Hello,

We rent survey equipment to contractors and need a hexacopter that carries a laser scanner and an RTK survey antenna. Our machines change hands every few days and are packed in a hurry, so expect knocks and rough landings. We would take 2,000 a year. This is a premium product: cost counts, but less than a lost survey day.

It must lift up to 6 kg of payload, scanner included, and hover for 0.27 hours (about 16 minutes) with that load. Ready to fly with the scanner and antenna, it may weigh 15 kg at most. If one rotor dies, it must still come down level. Crews fly to their jobs, so no battery may exceed 100 Wh, and batteries must change by hand.

One person sets it up without tools. It must fly from a 2 m square pad. Complete with scanner and batteries, it must stow in a van space of 750 x 700 mm and 850 mm high. It works outdoors from -10 to 40 °C.

The scanner weighs 2.6 kg and needs 18 V at 30 W. Its flat top has four M4 holes, 72 x 186 mm apart. In flight nothing of the aircraft may block its view below the horizon, and rotor vibration must be kept from it. Our other payloads clamp on two 12 mm rails, 155 mm apart. The survey antenna is 89 mm across, takes M3 screws on 56 x 44 mm, and must stand above the propellers. Our flight electronics include three satellite receivers with compasses, 61 mm across, whose headings must not shift.

A metalworking and plastics firm will build it. It cannot laminate carbon fibre, and assembly is by hand.

Regards,
Equipment manager

**Design reasoning**

**What six rotors have to lift**

I budget 9.5 kg for the aircraft with batteries and 3.0 kg for scanner, cradle and survey antenna: 12.5 kg ready to fly. With the full 6 kg payload the take-off mass is 15.5 kg, so each rotor hovers at 15.5 x 9.81 / 6 = 25 N, or 26 N along its tilted shaft. I want twice that for control, about 50 N.

The propellers are 533 mm across. At 450 mm the hover power would rise in the ratio 533/450, to about 2.4 kW, and the flight would drop below 14 minutes. At 600 mm the arms must grow by 67 mm, and when folded down they would hang almost on the floor. With 533 mm the rotor centres lie 563 mm from the hub's centre at blade height. That leaves about 25 mm between neighbouring tips and a span of about 1.65 m.

By estimate a rotor needs 0.65 N m at 3,400 rpm to hover and 1.3 N m at 4,700 rpm for 50 N. The outrunner gives 0.8 N m lasting and 1.5 N m peak. At 130 rpm/V and 44.4 V it would run free at 5,770 rpm, so the speed is there too. Neighbouring rotors turn opposite ways. If one dies I can idle the one across from it, and two rotors each way remain: 4 x 50 = 200 N against 152 N of weight. The motors then run above their lasting torque, so the pilot must land at once.

**Energy in 100 Wh pieces**

Loaded hover takes about 2 kW, or 45 A. For 0.27 h, using 90% of the charge, I need 2,000 x 0.27 / 0.9 = 600 Wh. One large battery would be simplest, but the 100 Wh limit rules it out. Six packs of 22.2 V and 4.5 Ah hold 99.9 Wh each. They slide in between the arms, latch by hand, and are wired as three parallel strings of two.

**Folding into the van**

Arms that fold sideways would lie tangent to the hub. From a pivot 170 mm out, a 407 mm arm reaches √(170² + 407²) = 441 mm, and with the motor housing the stowed machine is about 950 mm across. Arms that pull off bring loose plugs and lost parts. So the arms fold down, and the blades fold back along them. The stowed size is about 640 x 570 x 730 mm with legs, scanner and packs in place.

At full thrust an arm puts 50 N x 407 mm = 20 N m on its hinge. The root sleeve presses on two adjusting screws 30 mm above the pivot, about 340 N on each. The lock lever therefore carries no thrust, just the arm's weight and jolts on the ground, and a 100 N preload that takes out the play. The arm tube is 28 x 1 mm. At the sleeve's mouth it sees 50 x 369 / 553 mm³ = 33 MPa. At the lead hole under a side arm's tube, 50 x 259 / 553 = 23 MPa rises about threefold, to 70 MPa. 6061-T6 yields at about 240 MPa and bears about 95 MPa in fatigue.

The receivers stand on 7 mm masts. Rigid ones would catch on everything in a van, so they fold too, each locked by a screwed collar. I allow a 20 N knock on a receiver. Slanted tube ends fix the compass headings.

**Legs out of the scanner's sight**

Fixed legs would put the skids across the scan. Mine swing out by 70°, which brings the skids 69 mm above the scanner's axis, so the view below the horizon is clear. A servo turns an 18 mm crank, and a link pulls the leg up. I estimate 0.6 N m at the crank; the servo gives 1.2 N m rated and 2.5 N m at stall.

With the leg down, the crank lies 4° past centre on a steel stop. Standing at 15.5 kg, a leg carries 76 N at 171 mm from its pivot, and the link acts at 26 mm: 76 x 171 / 26 = 500 N. The crank takes this in two bushes of its own, and the gears see none of it. A light spring helps the servo but never outweighs the leg. There is no up-lock, so a leg sinks if power fails. I prefer that to one that stays up, but its weight draws the crank only to dead centre, not on to the stop, and the leg may fold on landing. Each crank still needs a spring that turns it past centre.

**Quiet for the scanner, sky for the antenna**

The cradle hangs from two bridges on eight hollow silicone balls of 3 N/mm. Scanner and cradle weigh 2.8 kg, so hung centrally they would heave at √(24,000 / 2.8) / 2π = 15 Hz. The scanner's weight lies forward, which mixes heave with pitch, at an estimated 12 and 23 Hz. Both are less than half the rotors' 53 Hz when hovering with the scanner alone. Bolts run through the balls, so the payload cannot drop if rubber tears. A 6 kg load would use up the balls' whole 2.5 mm preload, so heavy payloads clamp straight to the rails. The survey antenna's base stands 149 mm above the top plate, and the unloaded blade tips reach about 125 mm.

**Without carbon, at 2,000 a year**

Plates and tubes become aluminium. The hub plates, legs and skids are 7075, because a landing loads them; the other tubes are 6061. The two 2 mm plates stand 43 mm apart and are laser cut, which needs no die.

Most parts of the arms are needed 12,000 times a year or more, and that pays for dies. Cheeks, motor bases and bells are die-cast A380, with only their fits, a ring groove and the screw holes machined. Sleeves, housings and blades are moulded in glass-filled nylon. These shapes need draft, and the sleeve needs a side core at each end. Propeller hubs and tie plates are blanked. Motors' active parts, bearings, servos, plugs and cased electronics are bought; the distribution board, speed controller and pack board are our own.

**Leads and the order of building**

A distribution board on the lower plate takes the power leads of all packs and arms by keyed plugs. Arm leads run inside the tubes, with a slack loop behind each hinge. Pack leads go round the bays and through the slits between them.

The lower plate is built up first with cheeks, spacers, rail hangers, board and retract units. Then come the finished arms, the bays, the top plate with its locks, the avionics, masts and cover. The payload, legs and packs go on last. Blades change from outside with two screws. An arm's plug lies under the top plate, so changing an arm means lifting that plate: a workshop job.

**Check against the brief**

- 6 kg for 0.27 h: missed, by estimate. The budget mass allows it, but adding up the pieces I get about 13.6 kg ready to fly instead of 12.5. Full load is then 16.6 kg, hover takes about 2.2 kW, and the time falls to between 14 and 15 minutes. To meet it, 1.1 kg must come off the aircraft. I see no cheap way to save that, so once a loaded hover has confirmed the power, the buyer must be asked: would 6 kg for 14 minutes do, or about 4.9 kg for the full time?
- 15 kg ready to fly: likely, but not certain. The estimated 13.6 kg leaves 1.4 kg, under a tenth, so the first craft must be weighed.
- One rotor dead: the thrust is there, 200 N against 163 N at the heavier estimate. The four rotors left cannot correct tilt and heading separately, so the flight controller must keep it level and let it turn as it descends; to be tested, along with how long the motors bear 163 / 4 = 41 N each.
- Batteries: met, 99.9 Wh, changed by hand.
- 2 m pad: met, 1.65 m.
- Van space: met, 640 x 570 x 730 mm. The side arms stop against the legs and fold fully only with the legs off, which takes a hex key.
- Set-up without tools: met; levers, collars and latches work by hand.
- Scanner view, rails and hole patterns: met, with the skids 69 mm above the scanner's axis, rails 155 mm apart and holes at 72 x 186 and 56 x 44 mm. The antenna stands 149 - 125 = 24 mm above the resting blade tips; how far lift bends them up must still be worked out, and the posts lengthened if need be. The scanner's supply gives 18 V and 3 A, or 54 W.
- Vibration and compass headings: to be tested.
- -10 to 40 °C: to be tested. The motors are open and the retract gear is unsealed, so I claim no rain rating; the buyer must be asked whether it has to fly in rain, which would take sealed servos and protected motors. Cold packs give less charge, so the flight time at -10 °C must be measured.
- Knocks and rough landings: to be tested with blows and drops. A touchdown on the skids' ends would put an estimated 179 MPa into a retract frame of 2 mm sheet, which yields at 193, and a harder one would bend it slightly. The frame is therefore bent from 3 mm sheet: at most 179 x 2/3 = 119 MPa, for about 40 g more.
- Cost: not costed; that must be done before dies are ordered.

Two limits can start a fire, so the handbook is no place for them. The 150 A peak may last only seconds, or the pack boards overheat; the flight controller must end it within a time still to be measured, yet leave four rotors enough to land. The packs' own fuses together pass 180 A, far too much for one arm's leads. So each arm has a 30 A fuse on the distribution board, against the 150 / 6 = 25 A of full thrust. Fuses are usually loaded to 75%, here 22.5 A. That it bears the peak in a hot hub, breaks a dead short, and blows before the leads overheat, is still to be tested.

The model that follows does not have the 1.1 kg saving or the crank springs, and the time limit on the peak is not set yet. Its release waits for the springs and that limit, for the fuse test and the other open tests and sums, and for the buyer's answers.

design.py (build123d, millimetres) builds the pieces and their assembly, and ends with product, the parts list, where each made piece names the folder of its shop programs. Its other words: bodies: what moves as one, the first standing still; joins: how the copies of a body hold; joints: a tree, each at 0 in the pose drawn; stops: copies that meet at the end of a range; loops: pins that close a linkage; followers: pushed along until they touch; springs: their two ends; cables: drawn only; order: each copy with the way it comes from, and how far; show: about six seconds of the product at work; limbs: a latch, tab or flap that bends as part of its piece; carries: the load of its use; yearly: how many are made in a year; spec: the ratings, loads, sizes and flows of such a product; drives: what moves each axis; tools: tool points with their payload; balances: it walks, flies, swims or balances. Part 1 of 4:

FILE: design.py
"""Survey hexacopter: six folding arms, six slide-in packs, retracting legs, a laser scanner and a survey antenna."""

import math
from functools import cache

from build123d import *


# Hub. Heights count from the deck, the upper face of the top plate; r runs outward and t across an arm or bay.
PLATE = 2
GAP = 43
LOW = -PLATE - GAP
UNDER = LOW - PLATE
HUB_FLAT, LOBE_TIP, LOBE_ROOT, LOBE_END = 142, 158.2, 36, 26
CHEEK_BACK, CHEEK_T, CHEEK_THICK, CHEEK_SCREW_R = 135, 16, 6, 146.5
PEG_RS, PEG_D = (138.5, 154.5), 3
SPACER_D, BAY_SPACER, ARM_SPACER = 5, (130, 41.5), (117, 10.5)
SPACED_ARMS = (0, 3, 4, 5)
BAY_FLOOR = (172, 33)  # a tongue of the lower plate floors the mouth of each bay: its end and half width
TIE_R, CLINCH_HOLE = 105.5, 4.2
WIDE_WINDOW, TOP_WINDOW, LOWER_WINDOWS = (60, 24), (0, 48), ((0, 54), (0, -54))  # ways for cables, each with a grommet
NARROW_WINDOW, MODULE_WINDOWS, COAX_HOLE, COAX_R = (14, 28), ((36, -45), (-36, -45)), 5, 83.5
DECK_GAP, DECK_SIZE, DECK_SPACER = 23, (144, 96), (45, 33)  # under-deck
BOARD, PACK_WIRE_HOLE, ARM_WIRE_HOLE = 1.6, 3, 2.5
XT60, XT30 = (7.2, 4.5, 15.6, 8.2, 23.5), (5, 1.8, 10.2, 5.2, 14)  # pitch and hole of the legs, long, wide, height of the mated pair
POWER_FLAT, POWER_LIFT, POWER_SCREW, ARM_PLUG_R = 55, 6, 18.5, 38  # distribution board
BAY_PLUG, PACK_DATA, ARM_SIGNAL, OUTLETS, BUS_HEADER = (48.5, 9), (49, -9), (53, 0), ((7, -17), (-7, -17)), (0, 12)
FUSE_R, FUSE_SIZE = 31, (3.1, 10.1, 3.1)  # one behind each arm's plug

# Arms. x runs along the tube from the sleeve's inner face.
RISE, CANT, FOLD, FOLD_TO_LEG = 8, 3, 103.7, 87.7
ROOT_R, ROOT_Z = 161.7, -19.3
ARM_D, TUBE_WALL, MOTOR_X = 28, 1, 412
SLEEVE_D, SLEEVE_LONG, TUBE_START, SLEEVE_PIN_X = 32.6, 43, 5, 25
PIVOT_X, PIVOT_DROP, KEEL_DROP, KEEL_HALF = 5, 21, 27, 12.8
HINGE_PIN_D, HINGE_PIN_LONG = 6, 2 * CHEEK_T - CHEEK_THICK  # the arm turns on a smooth pin, clamped between its cheeks by a short screw at each end
KEEL_BOLTS, KEEL_RIB, KEEL_SLIT = ((22, -19.5), (36, -18)), 4.4, 1.2
LOCK_R, LOCK_TURN, LOCK_HOOK, LOCK_PIN, LOCK_SCREW = 144, 70, 19.7, 6.8, 13
LOCK_RAMP = 7.5  # from this angle on, the hook's leading side runs out straight: shutting the lever draws the lug in by 1
# The sleeve bears on a screw in each cheek. They take up 0.8 of scatter each way, and are set so that the shut lever pulls 100 N
ADJUSTER_Z, ADJUSTER_LONG, ADJUSTER_HEAD, TAKE_UP = 9, 6, 3, 0.8
LEVER_TAIL, LEVER_NOSE, LEVER_TOP, LEVER_WAIST, LEVER_ARCH, LEVER_LIFT, LEVER_BLEND = 12.5, 23.5, 17, 9, 5.2, 0.6, 1.5
BLOCK = (-16.5, 10, 18, 6)  # lock block: from, to, wide, thick
# A sprung ball clicks into the shut lever: 15 to 22 N on a 45 degree flank, 8 from the pivot, ask 9 to 12 N at the nose
DETENT_R, DETENT_BALL, DETENT_NOSE, DETENT_LIFT, DETENT_STROKE, PLUNGER_LONG, LEVER_LAND = 8, 3, 0.45, 0.65, 0.8, 12, 10.2
CLIP_X, CLIP_WIDE, CLIP_FLAT, CLIP_SCREW_Z, CLIP_FACE, COAX_X = 175, 19, 16.1, -21, 12, 153
SIDE_ARMS, FRONT_ARMS = (0, 3), (4, 5)

# Motor end. z runs along the shaft from the tube's axis.
HOUSING_D, HOUSING_TOP, HOUSING_FLOOR, HOUSING_WALL, SPLIT = 69, 8, -17, 2.2, 0.2
SOCKET_D, SOCKET_MOUTH, SOCKET_END, EAR_AT = 33, -80, -46, (-73, 19)
KEY_XS, KEY_D = (-70, -56), 6  # two pegs in the tube set the cant and keep the housing on
MOTOR_BOLT_R, ESC_D, PHASE_HOLE = 25, 62, (21, 0)
LIMITER, STANDOFF = (4.5, 2.5, 7, 1), (12, 8)  # metal sleeves in the plastic: across, long, flange and its thickness; M3 standoff: body and stud
LIMITER_HOLE = LIMITER[0] - 0.08  # their knurl bites
ESC_Z = HOUSING_TOP - LIMITER[1] - LIMITER[3] - STANDOFF[0] - BOARD
ESC_SUPPLY, ESC_SIGNAL, ESC_PHASES = ((-25, 7), (-25, -7)), (-27.4, 0), ((22, 7), (24, 0), (22, -7))
SINK, SINK_BASE, SINK_FLANGE, PAD, PAD_SIZE = (24, 42, 9), 2, 3, 0.8, (24, 40, 1)  # the cap presses the sink by its flanges, and squeezes its pad to 0.8
LENS_HALF, LENS_DROP = 7, 11
BELL_D, BELL_RIM, BELL_TOP, YOKE_BORE, SPIGOT_LONG = 67, 33, 41, 64.2, 3
STATOR_D, STATOR_BORE, STATOR_Z, STATOR_HIGH, SLOTS, POLES, AIR_GAP = 60, 24, 19, 10, 24, 28, 0.5
BEARING, BEARING_ZS, POST_TOP = (8, 16, 5), (9.5, 25.5), 32  # 688
SNAP_RING, RING_GROOVE = (16.8, 13.8, 1, 4.5), (16.8, 8.3, 9.4)  # under the lower bearing: outside, bore, thick, gap; its groove: across, from, to
SHAFT_NECK, END_PLAY, END_WASHER = 7, 0.1, (9, 4.3, 0.8)
PROP_D, BLADE_PIVOT, HUB_SCREW_Y, HUB_THICK, TIE_THICK = 533, 19, 10.5, 4, 1.5
EYE_D, EYE_THICK, WASHER, WAVE_GAP = 17, 4.4, 1, 0.6
BLADE_Z = BELL_TOP + HUB_THICK + WASHER + EYE_THICK / 2
TIE_Z = BLADE_Z + EYE_THICK / 2 + WAVE_GAP
BLADE_SWING = (-107.5, 118)
ROTOR_ANGLES = (-56, 75, 77, 65, 83, 89)
# Blade sections from the pivot: place, leading edge, trailing edge, thickness, land at the edges, camber in % of the chord, pitch angle.
# A rotor lifts 50 N with 1.3 N m at 4700 rpm, and hovers at 15.5 kg with 26 N and 0.65 N m at 3400 rpm.
BLADE_ROOT = [(4, 7, -7, 4.2, 3.6, 0, 0), (14, 8, -10, 4.1, 3, 0, 1), (25, 10.5, -19.5, 3.9, 1.6, 2, 8), (36, 12.5, -29, 3.8, 1, 4, 17), (46, 13.5, -36, 3.8, 0.8, 5, 21)]
BLADE_WING = [BLADE_ROOT[-1], (85, 13.5, -30, 3.4, 0.8, 6, 16.5), (130, 12, -24, 2.9, 0.8, 6, 12.5), (175, 10.5, -18.5, 2.5, 0.8, 6, 10), (215, 9, -13.5, 2, 0.8, 6, 8.5),
              (PROP_D / 2 - BLADE_PIVOT, 7, -9, 1.4, 0.8, 5, 7.5)]
AEROFOIL = [(0, 0, 0), (0.03, 0.45, 0.15), (0.12, 0.82, 0.5), (0.32, 1, 0.94), (0.65, 0.72, 0.85), (1, 0, 0)]  # shares of the chord, the thickness and the camber
TWIST_AXIS = -10

# Bays and packs. x runs outward, y across.
BAY_BACK, BAY_MOUTH, BAY_HALF, BAY_WALL, BAY_ROOF, BAY_SHIFT = 57.8, 175, 38.4, 2, -5.1, 4
BAY_RECESS, BAY_SLIT = (63.2, 16.4), 4  # leads go down a recess in the bay's back, and out through the slit between two bays
POST_NOTCH = (0.8, 20)  # in the posts of the mouth, beside the latches: deep, high
PACK_Z, PACK_BACK, PACK_JOINT, PACK_FACE = -25.1, 66, 175.4, 196
SHELL_HALF, SHELL_HIGH, SHELL_WALL, SHELL_ROOF, SHELL_STEP, SHELL_LEAD, PACK_PLAY = 35.7, 19.7, 1.6, 1.3, 1.2, (1.8, 1.5), 0.7
# The cells take 246 cm3, which is 405 Wh/L and 2.05 g/cm3; foam over and under them lets them swell by 5%
CELL_HALF, CELL_ENDS, CELL_CORNER, FOAM = 33.7, (68.2, 175.2), 5, 1.2
PACK_SCREW, PACK_EAR, PACK_BOSS = (38.6, 16.8), (3, 41.3, 14.4), 4.6  # four screws draw the shells' ears and the bulkhead on to the cap; ear: thick, out to, underside
SHELL_SCREW, SHELL_TAB, SHELL_BOSS = (63.2, 22), 1.6, (5.4, 6.5)  # two screws close the shells at the back, each through one's tab into the other's boss
BULKHEAD, BULKHEAD_GATE, TAB_BOARD = 1.6, -12, (30, 14)  # the wall that closes the cap and carries the board
CAP_WIDE, CAP_HIGH, CAP_WALL = 95, 41, 2
LATCH_TIP, LATCH_ROOT, LATCH_HALF, LATCH_SLOT, LATCH_BARB, LATCH_THICK, LATCH_BEND = 168.5, 192, 9.4, 1.2, 1.3, 1.3, 5
LATCH_PIVOT = LATCH_ROOT - 0.5
GAUGE_X, GAUGE_SIZE, GAUGE_SCREWS, GAUGE_POST = 185.7, (84, 34), ((-33.5, 0), (33.5, 11)), (44.4, 0)
CELL_LEADS, BALANCE_LEAD = ((-24, -9), (-12, -9)), (-24, 13)
LIGHT_YS, BUTTON_Y, BUTTON_D, BUTTON_ROOT, BUTTON_BEND, FASCIA_THICK = (-23.5, -14, -4.5, 5), 24, 14, 8.5, 2, 1.2
PLUG_Y, PLUG_X, PLUG_HALF, SOCKET_SCREW_X = 40.6, 160, (3.2, 14.2), 146.5
SOCKET_RIBS, SOCKET_RIB_Y = ((147, 150), (154, 156.2)), 43  # one rib backs the socket; the other runs in its groove and takes the pull of a pack
BLADE_CONTACTS, PIN_CONTACTS, BLADE_LEG_HOLE, PIN_LEG_HOLE = (-11.5, -7, 7, 11.5), (-2.6, 0, 2.6), 2.2, 1

# Cover: half of its rim and of its crown.
COVER_HIGH, COVER_SKIRT, COVER_WALL = 39, 8, 1.8
COVER_RIM = [(43, 90), (102, 23), (102, -26), (66, -64), (32, -136)]
COVER_CROWN = [(28, 55), (52, 28), (52, -45)]
COVER_SCREWS = [(49, 77), (-49, 77), (95, -4), (-95, -4)]
VENTS, VENT_PITCH, LEAD_NOTCH, LABEL = 7, 5.4, (79, 49), (24, 2, 6.5)

# Masts and antennas.
MASTS = [(0, -110, 180), (58, 100, -25), (-58, 100, 205)]  # x, y and the way each folds: the rear receivers lie beside the swing of the side arms' levers
LEAD_SIDES = (-1, -1, 1)
MAST_D, MAST_HINGE, MAST_FOLD, MAST_SEAT, TRAY_Z = 7, 11, 81, 11, 128  # a mast stops short of a right angle, in its cradle, with the receiver just off the deck
FOOT_SCREWS, FOOT_BASE, FOOT_EARS, KNUCKLE_D, KNUCKLE_TOP, TONGUE = (-11, 12), 3.5, 4.5, 11, 24, 4.4
MAST_COLLAR_D, MAST_PITCH, MAST_THREAD, MAST_LIFT = 13.6, 0.75, 10.5, 3  # M11 x 0.75: screwed down on the foot the collar locks the mast, four turns up it lets it fold
MAST_MITRE, TRAY_SEAT, TRAY_LEAD, TRAY_PILOT = 30, -2, (14, 0), 8  # slanted ends, a pilot and the lead's boss set each compass's heading
RECEIVER_D, RECEIVER_HIGH, RECEIVER_BOSS, TRAY_THICK = 61, 11, 6, 2.5
SURVEY_Y, SURVEY_POST, SURVEY_PLATE, POST_D, POST_LONG, SURVEY_D = 8, (28, 22), 4, 7, 106, 89
SURVEY_HOLES, SURVEY_SCREW_X = (4, 16, 18), 42  # spare holes in the plate: across, and their pitch each way

# Legs. x runs outward and z up the leg from its pivot.
SPLAY, RETRACT, LEG_LONG, LEG_PIVOT = 21, 70, 476, (97, -98)
LEG_D, SKID_D, SKID_LONG, SKID_CAP_D = 22, 18, 556, 28
LEG_SOCKET_D, LEG_SOCKET_END, LEG_SEAT, KEY_Z, LEG_CLAMP = 27, -88, -32, -46, (-17, -81)
TEE_SEAT, TEE_TOP, TEE_HALF, TEE_CLAMP = 16, 62, 28, (-18, 52)
TEE_EAR, TEE_BOSS, LEVER_BOSS = 4.5, 12.2, 10
SNAP_Z, SNAP_D = 36, 6  # a sprung button keys the leg in the tee and keeps the skid on
COLLAR_Z, COLLAR_EYE, COLLAR_SCREW = -248, 19, -17
FRAME_SHEET, FRAME_HALF, FRAME_BEND = 3, 16.5, 3  # 2 mm sheet would come close to yielding when a skid lands on its end
FLANGE_SCREWS, OUTER_SCREW = [(103, s * ARM_SPACER[1]) for s in (1, -1)], (135, 0)  # a screw beside each flange, over the leg's pivot, holds the frame when a skid lands on its end
SERVO_SHAFT, SERVO_OFFSET, SERVO_HOLES, SPLINE = (125, -70), 10, (48, 10), (5.9, 25, 4)  # standard 40 x 20 servo; its spline: across, teeth, long
LUG, CRANK, CRANK_WIDE, LINK_THICK = (19, -20), 18, 9, 3
FORK = (-4.3, -1.7, 1.7, 5.9)  # faces of the two ears that take each end of the link
BUSH_D, BUSH_BORE, BUSH_LONG = 12, 10, 4  # the crank's own bearings keep the landing load off the servo
PAST_CENTRE, STOP_R, STOP_D = 4, 10, 4  # the craft's weight holds the crank on its stop
SPRING_PIN, SPRING_COIL, SPRING_D, SPRING_WIRE = (143.5, -58), (132, 242), 6, 0.5  # 4.9 N with the leg down: weaker than the leg's weight all the way

# Payload.
RAIL_D, RAIL_X, RAIL_Z, RAIL_LONG = 12, 77.5, -112, 270  # 12 mm rails, 155 mm apart
HANGER_Y, HANGER_THICK, HANGER_SCREWS, CROSS_D, CROSS_Z = 115, 12, (68, 76), 10, -95
BUFFER_D, BUFFER_TIP = 16, 150  # the front and rear arms fold against the rails' rubber caps, 73 under their pivots
CLAMP_YS, CLAMP_THICK, CLAMP_ARM = (-99, 85), 12, 6
# A hollow silicone ball over and under each bridge, on a through bolt, so that the payload cannot drop. 8 x 3 N/mm carry the scanner at 12 and 23 Hz, under rotors at 53 Hz
DAMPER_X, DAMPER_D, DAMPER_HIGH, DAMPER_WALL, DAMPER_END, DAMPER_SPIGOT = 48, 16, 14, 1.5, 11, (8, 6.6, 2.5)
DAMPER_BOLT = 2 * DAMPER_HIGH + CLAMP_ARM + 1
SCANNER_Z, SCANNER_FLAT, SCANNER_FACE, POD_D, POD_ENDS = -159, 50, -212, 148, (-134, 100)
CRADLE_THICK, CRADLE_HALF, POD_SCREWS = 4, 55, [(x, y) for x in (-36, 36) for y in (-126, 60)]
GUARD_Y, GUARD_HIGH, GUARD_SCREW = -137, 21.5, 15
CRADLE_Z = SCANNER_Z + SCANNER_FLAT
DAMPER_Z = CRADLE_Z + CRADLE_THICK

DRAFT, SHUT_OFF, LEAD_IN = 0.6, 3, 0.4
DECK = SKID_CAP_D / 2 + LEG_LONG * math.cos(math.radians(SPLAY)) - LEG_PIVOT[1]
PITCH = {2.5: 0.45, 3: 0.5, 4: 0.7, 5: 0.8}
FLAT, SIDE, END, ALONG_Y = Plane.XY, Plane.XZ, Plane.YZ, Plane(origin=(0, 0, 0), x_dir=(1, 0, 0), z_dir=(0, 1, 0))
ADD, CUT, KEEP = Mode.ADD, Mode.SUBTRACT, Mode.INTERSECT
UP, DOWN = (0, 0, 1), (0, 0, -1)
SIGNS = (1, -1)


def turned_by(angle, x, y=0):
    c, s = math.cos(math.radians(angle)), math.sin(math.radians(angle))
    return x * c - y * s, x * s + y * c


def lean(depth, draft=DRAFT):
    return abs(depth) * math.tan(math.radians(draft))


def beyond(origin, angle, x, y=0):
    """A point of a link that stands at an origin and an angle."""
    return tuple(o + v for o, v in zip(origin, turned_by(angle, x, y)))


def heading(start, end):
    return math.degrees(math.atan2(end[1] - start[1], end[0] - start[0]))


ARM_PIVOT = beyond((ROOT_R, ROOT_Z), RISE, PIVOT_X, -PIVOT_DROP)
ARM_LONG = MOTOR_X + SOCKET_END - TUBE_START
LUG_AT, LUG_UP, EYE_AT = beyond(LEG_PIVOT, SPLAY, *LUG), beyond(LEG_PIVOT, SPLAY + RETRACT, *LUG), beyond(LEG_PIVOT, SPLAY, COLLAR_EYE, COLLAR_Z)
CRANK_ANGLE = heading(SERVO_SHAFT, LUG_AT) + PAST_CENTRE
CRANK_PIN, STOP_AT = beyond(SERVO_SHAFT, CRANK_ANGLE, CRANK), beyond(SERVO_SHAFT, CRANK_ANGLE, STOP_R, (CRANK_WIDE + STOP_D) / 2)
LINK, LINK_ANGLE, REACH_UP = math.dist(CRANK_PIN, LUG_AT), heading(CRANK_PIN, LUG_AT), math.dist(SERVO_SHAFT, LUG_UP)
CRANK_TURN = CRANK_ANGLE - heading(SERVO_SHAFT, LUG_UP) + math.degrees(math.acos((CRANK**2 + REACH_UP**2 - LINK**2) / (2 * CRANK * REACH_UP)))
SPRING_LONG, SPRING_ANGLE = math.dist(SPRING_PIN, EYE_AT), heading(SPRING_PIN, EYE_AT)
MOTOR_BOLTS = [turned_by(45 + 90 * k, MOTOR_BOLT_R) for k in range(4)]
LOCK_PIN_AT, DETENT_AT = turned_by(LOCK_TURN / 2, LOCK_PIN), turned_by(180 + LOCK_TURN / 2, DETENT_R)
DETENT_Z = LEVER_LIFT + DETENT_LIFT - DETENT_BALL / 2
PHASE_LEADS = [(PHASE_HOLE[0] + (-1 if y else 2), y / 3) for _, y in ESC_PHASES]
CHEEK_SCREWS = [turned_by(60 * k, CHEEK_SCREW_R, s * CHEEK_T) for k in range(6) for s in SIGNS]
PEGS = [turned_by(60 * k, r, s * CHEEK_T) for k in range(6) for s in SIGNS for r in PEG_RS]
SPACERS = [turned_by(30 + 60 * k, BAY_SPACER[0], s * BAY_SPACER[1]) for k in range(6) for s in SIGNS]
SPACERS += [turned_by(60 * k, ARM_SPACER[0], s * ARM_SPACER[1]) for k in SPACED_ARMS for s in SIGNS]
RETRACT_SPACERS = SPACERS[12:16]
DECK_SPACERS = [(a * DECK_SPACER[0], b * DECK_SPACER[1]) for a in SIGNS for b in SIGNS]
POWER_SCREWS = [(a * POWER_SCREW, b * POWER_SCREW) for a in SIGNS for b in SIGNS]
FRAME_BOLTS = [(s * x, y) for s in SIGNS for x, y in (*FLANGE_SCREWS, OUTER_SCREW)]
HANGER_BOLTS = [(a * x, b * HANGER_Y) for b in SIGNS for a in SIGNS for x in HANGER_SCREWS]
FOOT_BOLTS = [(x + turned_by(way, u)[0], y + turned_by(way, u)[1]) for x, y, way in MASTS for u in FOOT_SCREWS]
POSTS = [(a * SURVEY_POST[0], SURVEY_Y + b * SURVEY_POST[1]) for a in SIGNS for b in SIGNS]
SURVEY_SCREWS = [(s * SURVEY_SCREW_X, SURVEY_Y) for s in SIGNS]
RAIL_ENDS = [(a * RAIL_X, b * RAIL_LONG / 2) for b in SIGNS for a in SIGNS]
PACK_SCREWS = [(a * PACK_SCREW[0], b * PACK_SCREW[1]) for a in SIGNS for b in SIGNS]
DAMPERS = [(a * DAMPER_X, y) for y in CLAMP_YS for a in SIGNS]
SERVO_BOLTS = [(SERVO_SHAFT[0] - SERVO_OFFSET + a * SERVO_HOLES[0] / 2, SERVO_SHAFT[1] + b * SERVO_HOLES[1] / 2) for a in SIGNS for b in SIGNS]


# Sketches and features


def outline(*corners):
    """A flat face through corners (x, y) or (x, y, radius)."""
    points, count, bends = [Vector(c[0], c[1]) for c in corners], len(corners), []
    ways = [((points[k - 1] - p).normalized(), (points[(k + 1) % count] - p).normalized()) for k, p in enumerate(points)]
    halves = [math.radians(back.get_angle(on)) / 2 for back, on in ways]
    legs = [c[2] / math.tan(half) if len(c) > 2 else 0 for c, half in zip(corners, halves)]
    for k, (here, (back, on), half) in enumerate(zip(points, ways, halves)):
        if not legs[k]:
            bends.append((here,))
            continue
        leg = legs[k] * min(1, *((points[j] - here).length / (legs[j] + legs[k]) for j in (k - 1, (k + 1) % count)))  # two radii share a short side
        crest = here + (back + on).normalized() * (leg * (1 - math.sin(half)) / math.cos(half))
        bends.append((here + back * leg, crest, here + on * leg))
    edges = []
    for bend, following in zip(bends, bends[1:] + bends[:1]):
        if len(bend) == 3:
            edges.append(Edge.make_three_point_arc(*bend))
        if (bend[-1] - following[0]).length > 1e-6:
            edges.append(Edge.make_line(bend[-1], following[0]))
    face = Face(Wire(edges))
    return face if face.normal_at().Z > 0 else outline(*corners[::-1])


def oblong(x0, x1, y0, y1, radius=0):
    return outline((x0, y0, radius), (x1, y0, radius), (x1, y1, radius), (x0, y1, radius))


def disc(d, x=0, y=0):
    return Face(Wire.make_circle(d / 2, Plane((x, y, 0))))


def both_sides(half):
    """Corners of a shape that is the same left and right of x = 0."""
    return [*half, *((-c[0], *c[1:]) for c in half[::-1])]


def prism(face, plane, start, end, draft=0, mode=ADD):
    """Extrudes a sketch between two heights over a plane; with draft it narrows toward the end."""
    depth = Vector(0, 0, abs(end - start))
    solid = Solid.extrude_taper(face, depth, draft) if draft else Solid.extrude(face, depth)
    return add((plane.offset(start).location * (solid if end > start else solid.mirror(Plane.XY))), mode=mode)


def parted(face, plane, half, draft=DRAFT, mode=ADD, middle=0):
    """Extrudes a sketch to both sides of a mould's parting."""
    for side in SIGNS:
        prism(face, plane, middle, middle + side * half, draft, mode)


def spun(corners, plane=FLAT, mode=ADD):
    """Revolves corners (radius, height) about the plane's normal."""
    return add(plane.location * Solid.revolve(SIDE.location * outline(*corners), 360, Axis.Z), mode=mode)


def rod(d, start, end, tip=None, mode=ADD):
    """A cylinder between two points, or a cone that ends at the diameter tip."""
    way = Vector(end) - Vector(start)
    plane = Plane(start, z_dir=way)
    return add(Solid.make_cone(d / 2, tip / 2, way.length, plane) if tip else Solid.make_cylinder(d / 2, way.length, plane), mode=mode)


def block(x0, x1, y0, y1, z0, z1, mode=ADD):
    return prism(oblong(x0, x1, y0, y1), FLAT, z0, z1, mode=mode)


def plain(d, at, along, depth):
    return dict(at=at, along=along, d=d, depth=depth)


def reamed(d, at, along, depth):
    return dict(at=at, along=along, d=round(d - 0.2, 1), depth=depth, ream=d)


def tapped(size, at, along, depth):
    return dict(at=at, along=along, d=round(size - PITCH[size], 2), depth=depth + 3 * PITCH[size], tap=size, tap_depth=depth)


def led_in(hole):
    """The same hole with a chamfer of 0.5 at its mouth."""
    return {**hole, "countersink": round(hole.get("ream", hole["d"]) + 1, 1)}


def drill(holes):
    """Cuts drilled, reamed and tapped holes, each with its drill's point."""
    tools = []
    for h in holes:
        r, depth = h.get("ream", h["d"]) / 2, h["depth"]
        mouth = [(h["tap"] / 2, 0), (h["tap"] / 2, h["tap_depth"]), (r, h["tap_depth"])] if "tap" in h else [(r, 0)]
        if "countersink" in h:
            mouth = [(h["countersink"] / 2, 0), (r, h["countersink"] / 2 - r)]
        section = SIDE.location * outline((0, 0), *mouth, (r, depth), (0, depth + 0.6 * r))
        tools.append(Plane(h["at"], z_dir=h["along"]).location * Solid.revolve(section, 360, Axis.Z))
    add(tools, mode=CUT)


def finished(blank, holes):
    with BuildPart() as p:
        add(blank)
        drill(holes)
    return p.part


def tube(d, wall, length):
    with BuildPart() as p:
        with BuildSketch():
            Circle(d / 2)
            if wall:
                Circle(d / 2 - wall, mode=CUT)
        extrude(amount=length)
    return p.part


# Hub


def hub_outline(tip):
    root = (HUB_FLAT - LOBE_ROOT / 2) / math.cos(math.radians(30))
    lobe = [(root, -LOBE_ROOT, 6), (tip, -LOBE_END, 5), (tip, LOBE_END, 5), (root, LOBE_ROOT, 6)]
    return outline(*((*turned_by(60 * k, r, t), radius) for k in range(6) for r, t, radius in lobe))


def window(size, grown=0):
    x, y = (side / 2 + grown for side in size)
    return oblong(-x, x, -y, y, min(x, y) - 0.5)


def frame_holes():
    """What both hub plates share: pegs, cheek screws and spacers."""
    with Locations(*PEGS):
        Circle(PEG_D / 2 + 0.15, mode=CUT)
    with Locations(*CHEEK_SCREWS, *SPACERS):
        Circle(1.45, mode=CUT)


TOP_PLATE_HOLES = [plain(CLINCH_HOLE, (x, y, 0), DOWN, PLATE + 1) for x, y in COVER_SCREWS + FOOT_BOLTS]


@cache
def top_plate_blank():
    with BuildPart() as p:
        with BuildSketch():
            add(hub_outline(LOBE_TIP))
            frame_holes()
            for (x, y), d in (((0, 0), 4.2), (LOCK_PIN_AT, 3.4), (DETENT_AT, 5.4), ((-LOCK_SCREW, 0), 2.9)):
                with Locations(*(turned_by(60 * k, LOCK_R + x, y) for k in range(6))):
                    Circle(d / 2, mode=CUT)
            with Locations(TOP_WINDOW):
                add(window(WIDE_WINDOW), mode=CUT)
            with Locations(*MODULE_WINDOWS):
                add(window(NARROW_WINDOW), mode=CUT)
        extrude(amount=-PLATE)
    return p.part


def make_top_plate():
    return finished(top_plate_blank(), TOP_PLATE_HOLES)


LOWER_PLATE_HOLES = [plain(CLINCH_HOLE, (x, y, LOW), DOWN, PLATE + 1) for x, y in POWER_SCREWS + FRAME_BOLTS]


@cache
def lower_plate_blank():
    with BuildPart() as p:
        with BuildSketch(FLAT.offset(LOW)):
            add(hub_outline(LOBE_TIP))
            with PolarLocations(0, 6, 30):
                add(oblong(HUB_FLAT - 10, BAY_FLOOR[0], -BAY_FLOOR[1], BAY_FLOOR[1], 5))
            frame_holes()
            with Locations(*HANGER_BOLTS):
                Circle(1.7, mode=CUT)
            with Locations(*DECK_SPACERS):
                Circle(1.45, mode=CUT)
            with PolarLocations(0, 6, 30):
                add([oblong(88, 132, -26, 26, 8), oblong(146, 165, -24, 24, 6)], mode=CUT)  # windows under the packs
            with Locations(*LOWER_WINDOWS):
                add(window(NARROW_WINDOW[::-1]), mode=CUT)
            with PolarLocations(COAX_R, 2):
                Circle(COAX_HOLE / 2, mode=CUT)
        extrude(amount=-PLATE)
    return p.part


def make_lower_plate():
    return finished(lower_plate_blank(), LOWER_PLATE_HOLES)


def make_under_deck():
    with BuildPart() as p:
        with BuildSketch():
            RectangleRounded(*DECK_SIZE, 10)
            with Locations(*DECK_SPACERS):
                Circle(1.45, mode=CUT)
            with Locations((-25, 0), (35, -10)):
                SlotOverall(34, 16, mode=CUT)
        extrude(amount=-PLATE)
    return p.part


def end_threads(size, length, depth):
    return [tapped(size, (0, 0, 0), UP, depth), tapped(size, (0, 0, length), DOWN, depth)]


SPACER_HOLES, DECK_SPACER_HOLES, POST_HOLES = end_threads(2.5, GAP, 7), end_threads(2.5, DECK_GAP, 7), end_threads(3, POST_LONG, 8)


def make_spacer():
    return finished(tube(SPACER_D, 0, GAP), SPACER_HOLES)


def make_deck_spacer():
    return finished(tube(SPACER_D, 0, DECK_GAP), DECK_SPACER_HOLES)


def make_power_board():
    with BuildPart() as p:
        with BuildSketch():
            RegularPolygon(POWER_FLAT, 6, major_radius=False)
            with Locations(*POWER_SCREWS):
                Circle(1.6, mode=CUT)
            for turn, plug in ((0, (ARM_PLUG_R, 0)), (30, BAY_PLUG)):
                with PolarLocations(0, 6, turn), Locations(plug), GridLocations(0, XT60[0], 1, 2):
                    Circle(XT60[1] / 2, mode=CUT)
            with Locations(*OUTLETS), GridLocations(0, XT30[0], 1, 2):
                Circle(XT30[1] / 2, mode=CUT)
        extrude(amount=BOARD)
    return p.part


def slope(a, b, c, inset):
    """The plane through three corners of the cover, moved inward; its normal points out."""
    normal = (Vector(b) - Vector(a)).cross(Vector(c) - Vector(a)).normalized()
    normal *= math.copysign(1, normal.Z)
    return Plane(Vector(a) - normal * inset, z_dir=normal)


@cache
def cover_form(inset=0):
    """The faceted body of the cover, or what lies so far inside it: a main dome and a nose."""
    rim = [(x, y, COVER_SKIRT) for x, y in COVER_RIM]
    crown = [(x, y, COVER_HIGH) for x, y in COVER_CROWN]
    other = lambda c: (-c[0], *c[1:])
    skirt = lambda a, b: (a, b, Vector(a) + (Vector(b) - Vector(a)).cross(Vector(UP)).normalized() * -lean(1, 3) + Vector(DOWN))
    front = (rim[4], other(rim[4]), crown[2])
    rear = [(other(rim[0]), rim[0], crown[0]), skirt(other(rim[0]), rim[0])]
    dome = [*rear, front, (rim[0], rim[1], crown[0]), (rim[1], rim[2], crown[1]), (rim[2], rim[3], crown[2]), *(skirt(a, b) for a, b in zip(rim, rim[1:4]))]
    nose = [front, (rim[3], rim[4], crown[2]), skirt(rim[3], rim[4]), skirt(rim[4], other(rim[4]))]
    with BuildPart() as p:
        for facets, y0, y1 in ((dome, -100, 100), (nose, -150, crown[2][1])):
            body = Solid.make_box(120, y1 - y0, COVER_HIGH - inset + bool(inset), Plane((0, y0, -bool(inset))))
            for facet in facets:
                body = body.split(slope(*facet, inset), Keep.BOTTOM)
            add([body, body.mirror(END)])
    return p.part


def mast_recess(grown, mode):
    """The well in the cover's nose for the front mast's foot, and the slot that the folded mast lies in, by which the cover slides off it."""
    y = MASTS[0][1]
    prism(oblong(-29 - grown, 29 + grown, y - 10.5 - grown, y + 10.5 + grown, 3 + grown), FLAT, 25, -2, 1.5, mode)
    prism(oblong(-70, -20, y - 8 - grown, y + 8 + grown), FLAT, 25, -2, 1.5, mode)


def lead_notches():
    """Where the receivers' leads go under the cover's edge."""
    x, y = LEAD_NOTCH
    with BuildPart() as p:
        with Locations(Pos(x, y) * Rot(0, 0, 41), Pos(-x, y) * Rot(0, 0, 139), Pos(21, MASTS[0][1] + 11) * Rot(0, 0, -90)):
            prism(outline((-3.2, -1), (3.2, -1), (2.8, 5.5, 2), (-2.8, 5.5, 2)), END, -5, 5)
    return p.part


@cache
def cover_room():
    with BuildPart() as p:
        add(cover_form(COVER_WALL))
        mast_recess(COVER_WALL, CUT)
    return p.part


def make_cover():
    with BuildPart() as p:
        add(cover_form())
        add(cover_room(), mode=CUT)
        mast_recess(0, CUT)
        add(lead_notches(), mode=CUT)
        with Locations(*COVER_SCREWS):
            rod(8.2, (0, 0, 15), (0, 0, 0), 7.8)
            rod(5.4, (0, 0, 20), (0, 0, 3.5), 5, CUT)
            rod(2.9, (0, 0, 0), (0, 0, 4), mode=CUT)
        with GridLocations(VENT_PITCH, 0, VENTS, 1):
            prism(oblong(-1.6, 1.6, 65, 85, 1.5), FLAT, COVER_HIGH, 5, DRAFT, CUT)
        with BuildPart(mode=CUT):  # panel for the type label
            add(cover_form())
            add(cover_form(0.2), mode=CUT)
            block(-LABEL[0] / 2, LABEL[0] / 2, 80, 100, *LABEL[1:], KEEP)
        for d, places in ((3.4, POSTS), (2.9, SURVEY_SCREWS)):
            with Locations(*places):
                rod(d, (0, 0, COVER_HIGH - 3), (0, 0, COVER_HIGH), mode=CUT)
    return p.part


# Arm roots

def at_sleeve(x, z):
    """A point of the open arm's root, as (r, height)."""
    return beyond((ROOT_R, ROOT_Z), RISE, x, z)


ADJUSTER_FLOOR = -ADJUSTER_HEAD - TAKE_UP
ADJUSTER_AT, ADJUSTER_WAY = at_sleeve(ADJUSTER_FLOOR, ADJUSTER_Z), turned_by(RISE, -1)
CHEEK_HOLES = [tapped(2.5, (CHEEK_SCREW_R, 0, -PLATE), DOWN, 7), tapped(2.5, (CHEEK_SCREW_R, 0, LOW), UP, 7),
               plain(4.1, (ARM_PIVOT[0], CHEEK_THICK / 2, ARM_PIVOT[1]), (0, -1, 0), CHEEK_THICK + 1),
               tapped(3, (ADJUSTER_AT[0], 0, ADJUSTER_AT[1]), (ADJUSTER_WAY[0], 0, ADJUSTER_WAY[1]), ADJUSTER_LONG)]


@cache
def cheek_blank():
    r, z = ARM_PIVOT
    ear = z - LOW
    face = lambda height: ROOT_R - TAKE_UP - (height - ROOT_Z) * math.tan(math.radians(RISE))
    notch = [at_sleeve(x, ADJUSTER_Z + s * 3.3) for x, s in ((1, 1), (ADJUSTER_FLOOR, 1), (ADJUSTER_FLOOR, -1), (1, -1))]  # for the adjuster's head
    with BuildPart() as p:
        with BuildSketch(SIDE):
            add(outline((CHEEK_BACK, -PLATE), (face(-PLATE), -PLATE), (face(z + ear), z + ear, 1), (r, z + ear), (r, LOW), (CHEEK_BACK, LOW)))
            with Locations((r, z)):
                Circle(ear)
            add(outline((139.5, -16.5, 3), (154.5, -16.5, 3), (157, -33, 3), (139.5, -33, 3)), mode=CUT)
            add(outline(*((*corner, 0.5) for corner in notch)), mode=CUT)
        extrude(amount=CHEEK_THICK / 2, both=True)
        for x in PEG_RS:
            for base, way in ((-PLATE, 1), (LOW, -1)):
                rod(PEG_D, (x, 0, base), (x, 0, base + way * (PLATE - 0.1)), PEG_D - 0.3)
    return p.part


def make_arm_cheek():
    return finished(cheek_blank(), CHEEK_HOLES)


SLEEVE_HOLES = [led_in(plain(HINGE_PIN_D + 0.1, (PIVOT_X, KEEL_HALF, -PIVOT_DROP), (0, -1, 0), 2 * KEEL_HALF + 1)), plain(3, (SLEEVE_PIN_X, SLEEVE_D / 2, 0), (0, -1, 0), SLEEVE_D + 1),
                *(plain(2.6, (x, KEEL_HALF, z), (0, -1, 0), 2 * KEEL_HALF + 1) for x, z in KEEL_BOLTS)]
SLEEVE_SEAT = ARM_D / 2 + 0.05  # bond line


def hook_radius(height):
    """The lock's hook and the sleeve's lug meet on a cone about the lock's pivot."""
    return LOCK_HOOK - height * lean(1, RISE + 1)


@cache
def sleeve_blank():
    wide, (inner, _), (outer, _) = CHEEK_T + CHEEK_THICK / 2, *KEEL_BOLTS
    with BuildPart() as flange:
        prism(outline(*both_sides([(wide - 0.15, -11, 2), (wide, 0), (wide - 0.2, 17, 7)])), END, 0, 4)
        prism(outline((0, -12), (3.25, -12), (3.4, 0), (3.2, 18), (0, 18)), SIDE, -20, 20, mode=KEEP)
    with BuildPart() as lever_way:
        foot, roof = LEVER_LIFT - 0.5, LEVER_ARCH - 0.5
        spun([(hook_radius(foot), foot), (35, foot), (35, 12), (0, 12), (0, roof), (hook_radius(roof), roof)])
    with BuildPart() as lug:
        prism(outline((-1, -6), (3, -6), (5.2, -2.5), (5.2, 2.5), (3, 6), (-1, 6)), FLAT, 14, 26, 1)  # its bevels lead the hook on
        prism(oblong(-2, 11, -6.4, 6.4, 1), FLAT, 13.5, 21, 1)  # buttress under the hook
        split(bisect_by=END, keep=Keep.TOP)
        add(Rot(0, RISE, 0) * Pos(LOCK_R - ROOT_R, 0, -ROOT_Z) * lever_way.part, mode=CUT)
    with BuildPart() as p:
        prism(oblong(-2, outer + KEEL_RIB / 2 + 1, -KEEL_HALF, KEEL_HALF), FLAT, -8, -KEEL_DROP, DRAFT)
        prism(outline((0, 0), (0, -KEEL_DROP, 4), (16, -KEEL_DROP, 8), (SLEEVE_LONG, -19), (SLEEVE_LONG, 0)), SIDE, -20, 20, mode=KEEP)
        for s in SIGNS:
            prism(oblong(2.6, 9.9, s * 1.2, s * 9.8), FLAT, -KEEL_DROP - 1, -9, DRAFT, CUT)
        for x0, x1 in ((13, inner - KEEL_RIB / 2), (inner + KEEL_RIB / 2, outer - KEEL_RIB / 2)):
            prism(oblong(x0, x1, -9.8, 9.8), FLAT, -KEEL_DROP - 1, -9, DRAFT, CUT)
        rod(SLEEVE_D, (0, 0, 0), (SLEEVE_LONG, 0, 0))
        add([flange.part, lug.part])
        spun([(0, -1), (12.6, -1), (12.5, TUBE_START), (SLEEVE_SEAT, TUBE_START), (SLEEVE_SEAT + lean(SLEEVE_LONG - TUBE_START), SLEEVE_LONG), (0, SLEEVE_LONG)], END, CUT)
        prism(oblong(15, SLEEVE_LONG + 2, -KEEL_SLIT / 2 - 0.15, KEEL_SLIT / 2 + 0.15), FLAT, -KEEL_DROP - 1, -12, DRAFT, CUT)  # two bolts draw the sleeve on to the tube
    return p.part


def make_root_sleeve():
    return finished(sleeve_blank(), SLEEVE_HOLES)


HINGE_PIN_HOLES = end_threads(4, HINGE_PIN_LONG, 6)


def make_hinge_pin():
    return finished(tube(HINGE_PIN_D, 0, HINGE_PIN_LONG), HINGE_PIN_HOLES)


def arm_tube_holes(cant):
    """For the sleeve's pin, for a side arm's radio lead, and for the housing's pegs. The tube's top is at -x."""
    keys = [plain(KEY_D, (*turned_by(cant, -ARM_D / 2), MOTOR_X + x - TUBE_START), (*turned_by(cant, 1), 0), 3) for x in KEY_XS]
    return [plain(3, (0, ARM_D / 2, SLEEVE_PIN_X - TUBE_START), (0, -1, 0), ARM_D + 1), plain(COAX_HOLE, (ARM_D / 2, 0, COAX_X - TUBE_START), (-1, 0, 0), 3), *keys]


def make_arm_tube_ccw():
    return finished(tube(ARM_D, TUBE_WALL, ARM_LONG), arm_tube_holes(CANT))


def make_arm_tube_cw():
    return finished(tube(ARM_D, TUBE_WALL, ARM_LONG), arm_tube_holes(-CANT))


BLOCK_HOLES = [tapped(3, (0, 0, 0), DOWN, BLOCK[3] + 1), plain(4, (0, 0, 0), DOWN, 2),  # the pivot's shoulder stands in the block
               tapped(2.5, (-LOCK_SCREW, 0, 0), DOWN, BLOCK[3] + 1), reamed(2.98, (*LOCK_PIN_AT, 0), DOWN, BLOCK[3] + 1), tapped(5, (*DETENT_AT, 0), DOWN, BLOCK[3] + 2)]


def make_lock_block():
    with BuildPart() as p:
        block(BLOCK[0], BLOCK[1], -BLOCK[2] / 2, BLOCK[2] / 2, -BLOCK[3], 0)
        drill(BLOCK_HOLES)
    return p.part


@cache
def lever_arch():
    """The lug, the stop pin and the screw heads beside them pass under this arch."""
    with BuildPart() as p:
        spun([(4.9, 0), (hook_radius(0), 0), (hook_radius(LEVER_ARCH), LEVER_ARCH), (5, LEVER_ARCH)])
        with Locations(Rot(0, 0, -LOCK_RAMP)):
            prism(outline((12, 0), (hook_radius(0), 0), (hook_radius(LEVER_ARCH), LEVER_ARCH), (12, LEVER_ARCH)), SIDE, 0, 12)
        with BuildPart(mode=CUT):  # the land that the detent's ball runs on
            rod(2 * LEVER_LAND, (0, 0, 0), (0, 0, LEVER_ARCH + 1), 2 * (LEVER_LAND + lean(LEVER_ARCH + 1, SHUT_OFF)))
            prism(oblong(-20, -1, -20, 20), FLAT, LEVER_ARCH + 1, -1, SHUT_OFF, KEEP)
    return p.part


def make_lock_lever():
    half = [(-LEVER_TAIL, -5.5, 2), (-5, -7.5, 10), (9, -7.5, 20), (LEVER_NOSE - 1, -10.5, 2), (LEVER_NOSE, -2.5, 10)]
    with BuildPart() as p:
        prism(outline(*half, *((x, -y, r) for x, y, r in half[::-1])), FLAT, LEVER_LIFT, LEVER_WAIST, 1)
        fillet(p.faces().sort_by(Axis.Z)[-1].edges(), LEVER_BLEND)
        prism(oblong(-LEVER_TAIL + 0.3, LEVER_NOSE - 0.8, -4.4, 4.4, 1.5), FLAT, LEVER_WAIST - LEVER_BLEND, LEVER_TOP, 1)
        add(lever_arch(), mode=CUT)
        for s in SIGNS:
            with Locations(Rot(0, 0, s * LOCK_TURN / 2)):
                block(4.2, 7.4, s * 1.5, s * 3.6, 2.3, LEVER_ARCH)  # stops for the pin
        for x0, x1 in ((-10.8, -4.4), (4.4, 12.2), (13.4, 21.3)):
            prism(oblong(x0, x1, -3, 3, 0.8), FLAT, LEVER_TOP, 7.8, 1, CUT)
        prism(oblong(-8, -4.7, -2.7, 2.7, 0.8), FLAT, 8, 3.4, 1, CUT)
        with Locations(DETENT_AT):
            apex = DETENT_Z + DETENT_BALL / math.sqrt(2)
            spun([(0, 0), (apex, 0), (0.3, apex - 0.3), (0, apex - 0.3)], mode=CUT)
        rod(6.4, (0, 0, LEVER_TOP), (0, 0, 8), 6.2, CUT)
        rod(4.2, (0, 0, 0), (0, 0, 8), mode=CUT)  # it floats 0.12 on its pivot, which takes up the scatter of hook and lug
    return p.part


CLIP_HOLES = [plain(3.2, (0, 3, CLIP_SCREW_Z), (0, 1, 0), CLIP_FACE)]


@cache
def clip_blank():
    half = CLIP_WIDE / 2
    with BuildPart() as p:
        parted(outline(*((*turned_by(22.5 + 45 * k, CLIP_FLAT / math.cos(math.radians(22.5))), 6) for k in range(8))), END, half)
        parted(oblong(4, CLIP_FACE, CLIP_SCREW_Z - 5, -8, 1), END, half - 0.5)
        for s in SIGNS:
            rod(ARM_D, (0, 0, 0), (s * half, 0, 0), ARM_D + 2 * lean(half), CUT)
            prism(oblong(7.2, 8.8, CLIP_SCREW_Z - 7, -6), END, s * half, 0, DRAFT, CUT)
    return p.part


def make_antenna_clip():
    return finished(clip_blank(), CLIP_HOLES)


# Motor ends


HOUSING_SHAPE, CAP_SHAPE = (HOUSING_TOP, LIMITER[1], 7.8), (HOUSING_FLOOR, 2, 14.5)  # height, floor, height of the neck


def neck(socket, wide, high, *ends):
    """The blend from the tube's socket into the round housing."""
    rings = [(SOCKET_END, socket, socket), *((x, wide, high) for x in ends)]
    add(Solid.make_loft([Wire.make_ellipse(a, b, END.offset(x)) for x, a, b in rings], ruled=True))


@cache
def housing_room(high, floor, neck_high):
    inner, depth = HOUSING_D / 2 - HOUSING_WALL, high - math.copysign(floor, high)
    with BuildPart() as p:
        spun([(0, 0), (inner, 0), (inner - lean(high, 1.5), depth, 0.8), (0, depth)])
        rod(ARM_D, (SOCKET_MOUTH - 20, 0, 0), (SOCKET_END, 0, 0))
        neck(ARM_D / 2, 12.2, neck_high - 2.6, -31, -24)
    return p.part


def housing_half(high, floor, neck_high, ear_high, edge):
    """The shell of the motor housing or of its cap, open toward the parting at z = 0; high is negative for the cap."""
    way, r = math.copysign(1, high), HOUSING_D / 2
    with BuildPart() as p:
        spun([(0, 0), (r, 0), (r - lean(high, 1.5), high, edge), (0, high)])
        rod(SOCKET_D, (SOCKET_MOUTH - 1, 0, 0), (SOCKET_END, 0, 0))
        neck(SOCKET_D / 2, 14.5, neck_high, -31)
        for s in SIGNS:
            prism(oblong(EAR_AT[0] - 3.5, EAR_AT[0] + 3.5, s * 10, s * (EAR_AT[1] + 3.5), 3.4), FLAT, 0, way * ear_high, 1)
        prism(outline((SOCKET_MOUTH, way * SPLIT), (50, way * SPLIT), (50, way * 30), (SOCKET_MOUTH + 0.5, way * 30)), SIDE, -50, 50, mode=KEEP)
        add(housing_room(high, floor, neck_high), mode=CUT)
    return p.part


def make_motor_housing():
    with BuildPart() as p:
        add(housing_half(*HOUSING_SHAPE, 9, 1.5))
        with Locations(*MOTOR_BOLTS):
            rod(LIMITER_HOLE, (0, 0, 4), (0, 0, HOUSING_TOP), mode=CUT)
        for x in KEY_XS:
            rod(KEY_D - 0.1, (x, 0, ARM_D / 2 + 1), (x, 0, ARM_D / 2 - 1.8), KEY_D - 0.25)
            rod(3, (x, 0, ARM_D / 2 - 2), (x, 0, ARM_D / 2 - 0.2), 2.8, CUT)
        rod(20.2, (0, 0, 4), (0, 0, HOUSING_TOP), mode=CUT)  # register for the motor
        rod(11, (*PHASE_HOLE, 4), (*PHASE_HOLE, HOUSING_TOP), mode=CUT)
        for s in SIGNS:
            rod(2.45, (EAR_AT[0], s * EAR_AT[1], 0), (EAR_AT[0], s * EAR_AT[1], 9), mode=CUT)
    return p.part


def lens_window():
    with BuildPart() as p:
        prism(oblong(28, 39, -LENS_HALF - 0.3, LENS_HALF + 0.3), FLAT, 0, -LENS_DROP, SHUT_OFF)
    return p.part


SINK_SEAT = ESC_Z - PAD - SINK_BASE


def sink_window():
    x, y = SINK[0] / 2 + 0.3, SINK[1] / 2 - SINK_FLANGE + 0.3
    with BuildPart() as p:
        prism(oblong(-x, x, -y, y), FLAT, HOUSING_FLOOR, SINK_SEAT, 1)
    return p.part

def make_housing_cap():
    with BuildPart() as p:
        add(housing_half(*CAP_SHAPE, 4, 2.5))
        prism(oblong(-SINK[0] / 2 - 2.2, SINK[0] / 2 + 2.2, -SINK[1] / 2, SINK[1] / 2, 1), FLAT, HOUSING_FLOOR + 1, SINK_SEAT, 1)  # the sink's seat shuts the housing round its fins
        with Locations(*MOTOR_BOLTS):
            rod(10.9, (0, 0, HOUSING_FLOOR + 1), (0, 0, ESC_Z), 10.6)
            rod(LIMITER[2] + 0.6, (0, 0, HOUSING_FLOOR), (0, 0, ESC_Z - LIMITER[1]), LIMITER[2] + 0.4, CUT)
            rod(LIMITER_HOLE, (0, 0, HOUSING_FLOOR), (0, 0, ESC_Z), mode=CUT)
        add(sink_window(), mode=CUT)
        add(lens_window(), mode=CUT)
        for s in SIGNS:
            rod(3.2, (EAR_AT[0], s * EAR_AT[1], 0), (EAR_AT[0], s * EAR_AT[1], -4), mode=CUT)
    return p.part


def make_lamp_lens():
    r = HOUSING_D / 2
    with BuildPart() as p:
        spun([(r - HOUSING_WALL, -SPLIT), (r, -SPLIT), (r - 0.3, -LENS_DROP), (r - HOUSING_WALL + 0.15, -LENS_DROP)])
        prism(oblong(28, 38, -LENS_HALF - 0.2, LENS_HALF + 0.2), FLAT, 0, -LENS_DROP - 1, SHUT_OFF, KEEP)
    return p.part


def make_speed_controller():
    with BuildPart() as p:
        with BuildSketch():
            Circle(ESC_D / 2)
            with Locations(*MOTOR_BOLTS):
                Circle(1.6, mode=CUT)
            with Locations(*ESC_SUPPLY, *ESC_PHASES):
                Circle(ARM_WIRE_HOLE / 2, mode=CUT)
        extrude(amount=BOARD)
    return p.part


def sink_section(fins=9, fin=1.4):
    half, high, finned = SINK[1] / 2, SINK[2], SINK[1] - 2 * SINK_FLANGE
    starts = [-finned / 2 + k * (finned - fin) / (fins - 1) for k in range(fins)]
    teeth = [c for y in starts for c in ((y, -SINK_BASE), (y, -high), (y + fin, -high), (y + fin, -SINK_BASE))]
    return [(-half, 0), (-half, -SINK_BASE), *teeth, (half, -SINK_BASE), (half, 0)]


def make_heat_sink():
    with BuildPart() as p:
        prism(outline(*sink_section()), END, -SINK[0] / 2, SINK[0] / 2)
    return p.part


BASE_HOLES = [tapped(3, (x, y, HOUSING_TOP), UP, 8) for x, y in MOTOR_BOLTS]
BASE_D, BASE_SPIGOT, BASE_LIP = 62, HOUSING_TOP - 1.5, BEARING_ZS[1] + BEARING[2]
STATOR_SEAT, BEARING_SEAT, LIP_BORE = STATOR_BORE - 0.04, BEARING[1] + 0.02, 13.6  # the stator is bonded on, and the bearings are bonded in with retaining compound


@cache
def motor_base_body():
    seat, bore, z = STATOR_SEAT / 2, BEARING_SEAT / 2, HOUSING_TOP
    with BuildPart() as p:
        spun([(bore + LEAD_IN, BASE_SPIGOT), (10, BASE_SPIGOT), (10, z), (BASE_D / 2, z), (BASE_D / 2 - 0.12, z + 5), (29, z + 5), (28.8, z + 2.5, 0.8), (13.6, z + 2.5, 1), (13.2, STATOR_Z),
              (seat, STATOR_Z), (seat, POST_TOP - LEAD_IN), (seat - LEAD_IN, POST_TOP), (LIP_BORE / 2, POST_TOP), (LIP_BORE / 2, BASE_LIP), (bore, BASE_LIP), (bore, BASE_SPIGOT + LEAD_IN)])
        rod(RING_GROOVE[0], (0, 0, RING_GROOVE[1]), (0, 0, RING_GROOVE[2]), mode=CUT)
        with Locations(*MOTOR_BOLTS):
            rod(8.8, (0, 0, z + 2), (0, 0, z + 7), 8.4)
        with PolarLocations(PHASE_HOLE[0], 4):
            rod(11, (0, 0, z), (0, 0, z + 4), 11.6, CUT)
    return p.part


def make_motor_base():
    return finished(motor_base_body(), BASE_HOLES)


BELL_HOLES = [tapped(3, (0, s * HUB_SCREW_Y, BELL_TOP), DOWN, 7) for s in SIGNS]
BELL_NOSE, BELL_SPIGOT = BASE_LIP + END_PLAY, YOKE_BORE - 0.04  # the magnet ring is bonded on


def bell_windows():
    with BuildPart() as p:
        with PolarLocations(22.5, 6):
            rod(11.6, (0, 0, BELL_TOP), (0, 0, 34), 10.8)
    return p.part


@cache
def bell_body():
    r, spigot, bore = BELL_D / 2, BELL_SPIGOT / 2, SHAFT_NECK / 2
    with BuildPart() as p:
        spun([(bore, BELL_NOSE), (5.1, BELL_NOSE), (5.2, 32.6), (6.5, 32.6), (6.9, 35.8, 1), (14, 35.8), (15.5, 37.2), (29.5, 34.7, 1), (30, BELL_RIM - SPIGOT_LONG),
              (spigot - LEAD_IN, BELL_RIM - SPIGOT_LONG), (spigot, BELL_RIM - SPIGOT_LONG + LEAD_IN), (spigot, BELL_RIM), (r, BELL_RIM), (r - 0.1, 36.8, 2), (15.2, 39.9), (15, BELL_TOP), (bore, BELL_TOP)])
        add(bell_windows(), mode=CUT)
    return p.part


def make_motor_bell():
    return finished(bell_body(), BELL_HOLES)


SHAFT_HEAD, SHAFT_TOP = BEARING_ZS[0] - 1.5, BELL_TOP + HUB_THICK - 0.3
SHAFT_HOLE = tapped(4, (0, 0, SHAFT_TOP), DOWN, 7.5)


def shaft_profile():
    r = BEARING[0] / 2 - 0.01  # the bearings are bonded on
    neck_r, pilot = SHAFT_NECK / 2 + 0.015, SHAFT_NECK / 2 - 0.015  # the neck is pressed into the bell, and its end centres the propeller
    return [(pilot - 0.3, SHAFT_TOP), (pilot, SHAFT_TOP - 0.6), (pilot, BELL_TOP), (neck_r, BELL_TOP - 0.5), (neck_r, BELL_NOSE), (r - 0.1, BELL_NOSE), (r, BELL_NOSE - 0.4), (r, BEARING_ZS[0]), (5.2, BEARING_ZS[0]), (5.2, SHAFT_HEAD)]


def make_motor_shaft():
    with BuildPart() as p:
        spun([(0, SHAFT_TOP), *shaft_profile(), (0, SHAFT_HEAD)])
        drill([SHAFT_HOLE])
    return p.part


RING_SPACER = (BEARING[1] - 0.1, 13.5, BEARING_ZS[1] - BEARING_ZS[0] - BEARING[2])  # outside, bore, length


def make_bearing_spacer():
    return tube(RING_SPACER[0], (RING_SPACER[0] - RING_SPACER[1]) / 2, RING_SPACER[2])


HUB_HOLES = [tapped(4, (s * BLADE_PIVOT, 0, HUB_THICK), DOWN, HUB_THICK + 1.5) for s in SIGNS] + [led_in(reamed(SHAFT_NECK, (0, 0, 0), UP, HUB_THICK + 1))]
HUB_CORNERS = [(BLADE_PIVOT + 8, -7, 6), (BLADE_PIVOT + 8, 7, 6), (10, 8, 4), (5, 17, 4), (-5, 17, 4), (-10, 8, 4), (-BLADE_PIVOT - 8, 7, 6), (-BLADE_PIVOT - 8, -7, 6), (-10, -8, 4), (-5, -17, 4), (5, -17, 4), (10, -8, 4)]
HUB_PUNCHED = [(SHAFT_NECK - 1, 0, 0), (3.3, 0, HUB_SCREW_Y), (3.3, 0, -HUB_SCREW_Y)]
TIE_CORNERS = [(BLADE_PIVOT + 7, -7.5, 6), (BLADE_PIVOT + 7, 7.5, 6), (0, 5, 20), (-BLADE_PIVOT - 7, 7.5, 6), (-BLADE_PIVOT - 7, -7.5, 6), (0, -5, 20)]
TIE_PUNCHED = [(5.2, s * (BLADE_PIVOT - 0.08), 0) for s in SIGNS]  # the play lies inward, so that the tie bears as soon as the blades pull


def stamping(corners, holes, thick):
    with BuildPart() as p:
        with BuildSketch():
            add(outline(*corners))
            for d, x, y in holes:
                add(disc(d, x, y), mode=CUT)
        extrude(amount=thick)
    return p.part


def make_propeller_hub():
    return finished(stamping(HUB_CORNERS, HUB_PUNCHED, HUB_THICK), HUB_HOLES)


def make_tie_plate():
    return stamping(TIE_CORNERS, TIE_PUNCHED, TIE_THICK)


def blade_point(row, side, share, full, arch):
    """A point of a blade section, share of the chord behind the leading edge, on its back (side 1) or its hollow face (side -1)."""
    x, lead, trail, thick, land, camber, angle = row
    y = lead + (trail - lead) * share
    return Vector(x, y, (y - TWIST_AXIS) * math.tan(math.radians(angle)) + arch * camber / 100 * (lead - trail) + side * (land + (thick - land) * full) / 2)


def blade_section(row):
    back, face = ([blade_point(row, side, *point) for point in AEROFOIL] for side in SIGNS)
    steps = [math.sqrt(share) for share, *_ in AEROFOIL]  # they round the nose
    return Wire([Edge.make_spline(back, parameters=steps), Edge.make_line(back[-1], face[-1]), Edge.make_spline(face, parameters=steps), Edge.make_line(face[0], back[0])])


@cache
def make_blade_ccw():
    with BuildPart() as p:
        Cylinder(EYE_D / 2, EYE_THICK)
        for rows in (BLADE_ROOT, BLADE_WING):
            add(Solid.make_loft([blade_section(row) for row in rows]))
        Hole(2.6)
    return p.part


def make_blade_cw():
    with BuildPart() as p:
        add(make_blade_ccw())
        mirror(about=SIDE, mode=Mode.REPLACE)
    return p.part


# Bays and packs

BAY_LEFT, BAY_RIGHT, BAY_CHAMBER = BAY_SHIFT - 51.4, BAY_SHIFT + 51.4, 47.4
SOCKET_Z, SOCKET_HALF = LOW + SHELL_HIGH, (PLUG_HALF[0] + 1.1, PLUG_HALF[1] + 1.5)  # level with a pack that lies on the floor
SOCKET_LUG = SOCKET_Z + SOCKET_HALF[1]


def rear_corner(back, half, clear):
    """The corner of a bay or pack, cut off along the line of the arm beside it and so far clear of it: where it leaves the back, and where it meets the side."""
    c = math.cos(math.radians(30))
    return [(back, (back / 2 - clear) / c), (2 * (clear + half * c), half)]


def bay_outline(inset=0, mouth=BAY_MOUTH + 0.4):
    slip = 0.55 * inset
    back = [(BAY_RECESS[0] + inset, BAY_RECESS[1] + inset), (BAY_BACK + inset, BAY_RECESS[1] + inset), *rear_corner(BAY_BACK + inset, BAY_HALF - inset, BAY_SLIT / 2 + inset)]
    return [*((x, -y) for x, y in back), (161 + slip, -BAY_HALF + inset), (166 + slip, BAY_LEFT + inset), (mouth, BAY_LEFT + inset), (mouth, BAY_RIGHT - inset),
            (166 + slip, BAY_RIGHT - inset), (160 + slip, BAY_CHAMBER - inset), (140 + inset, BAY_CHAMBER - inset), (140 + inset, BAY_HALF - inset), *back[::-1]]
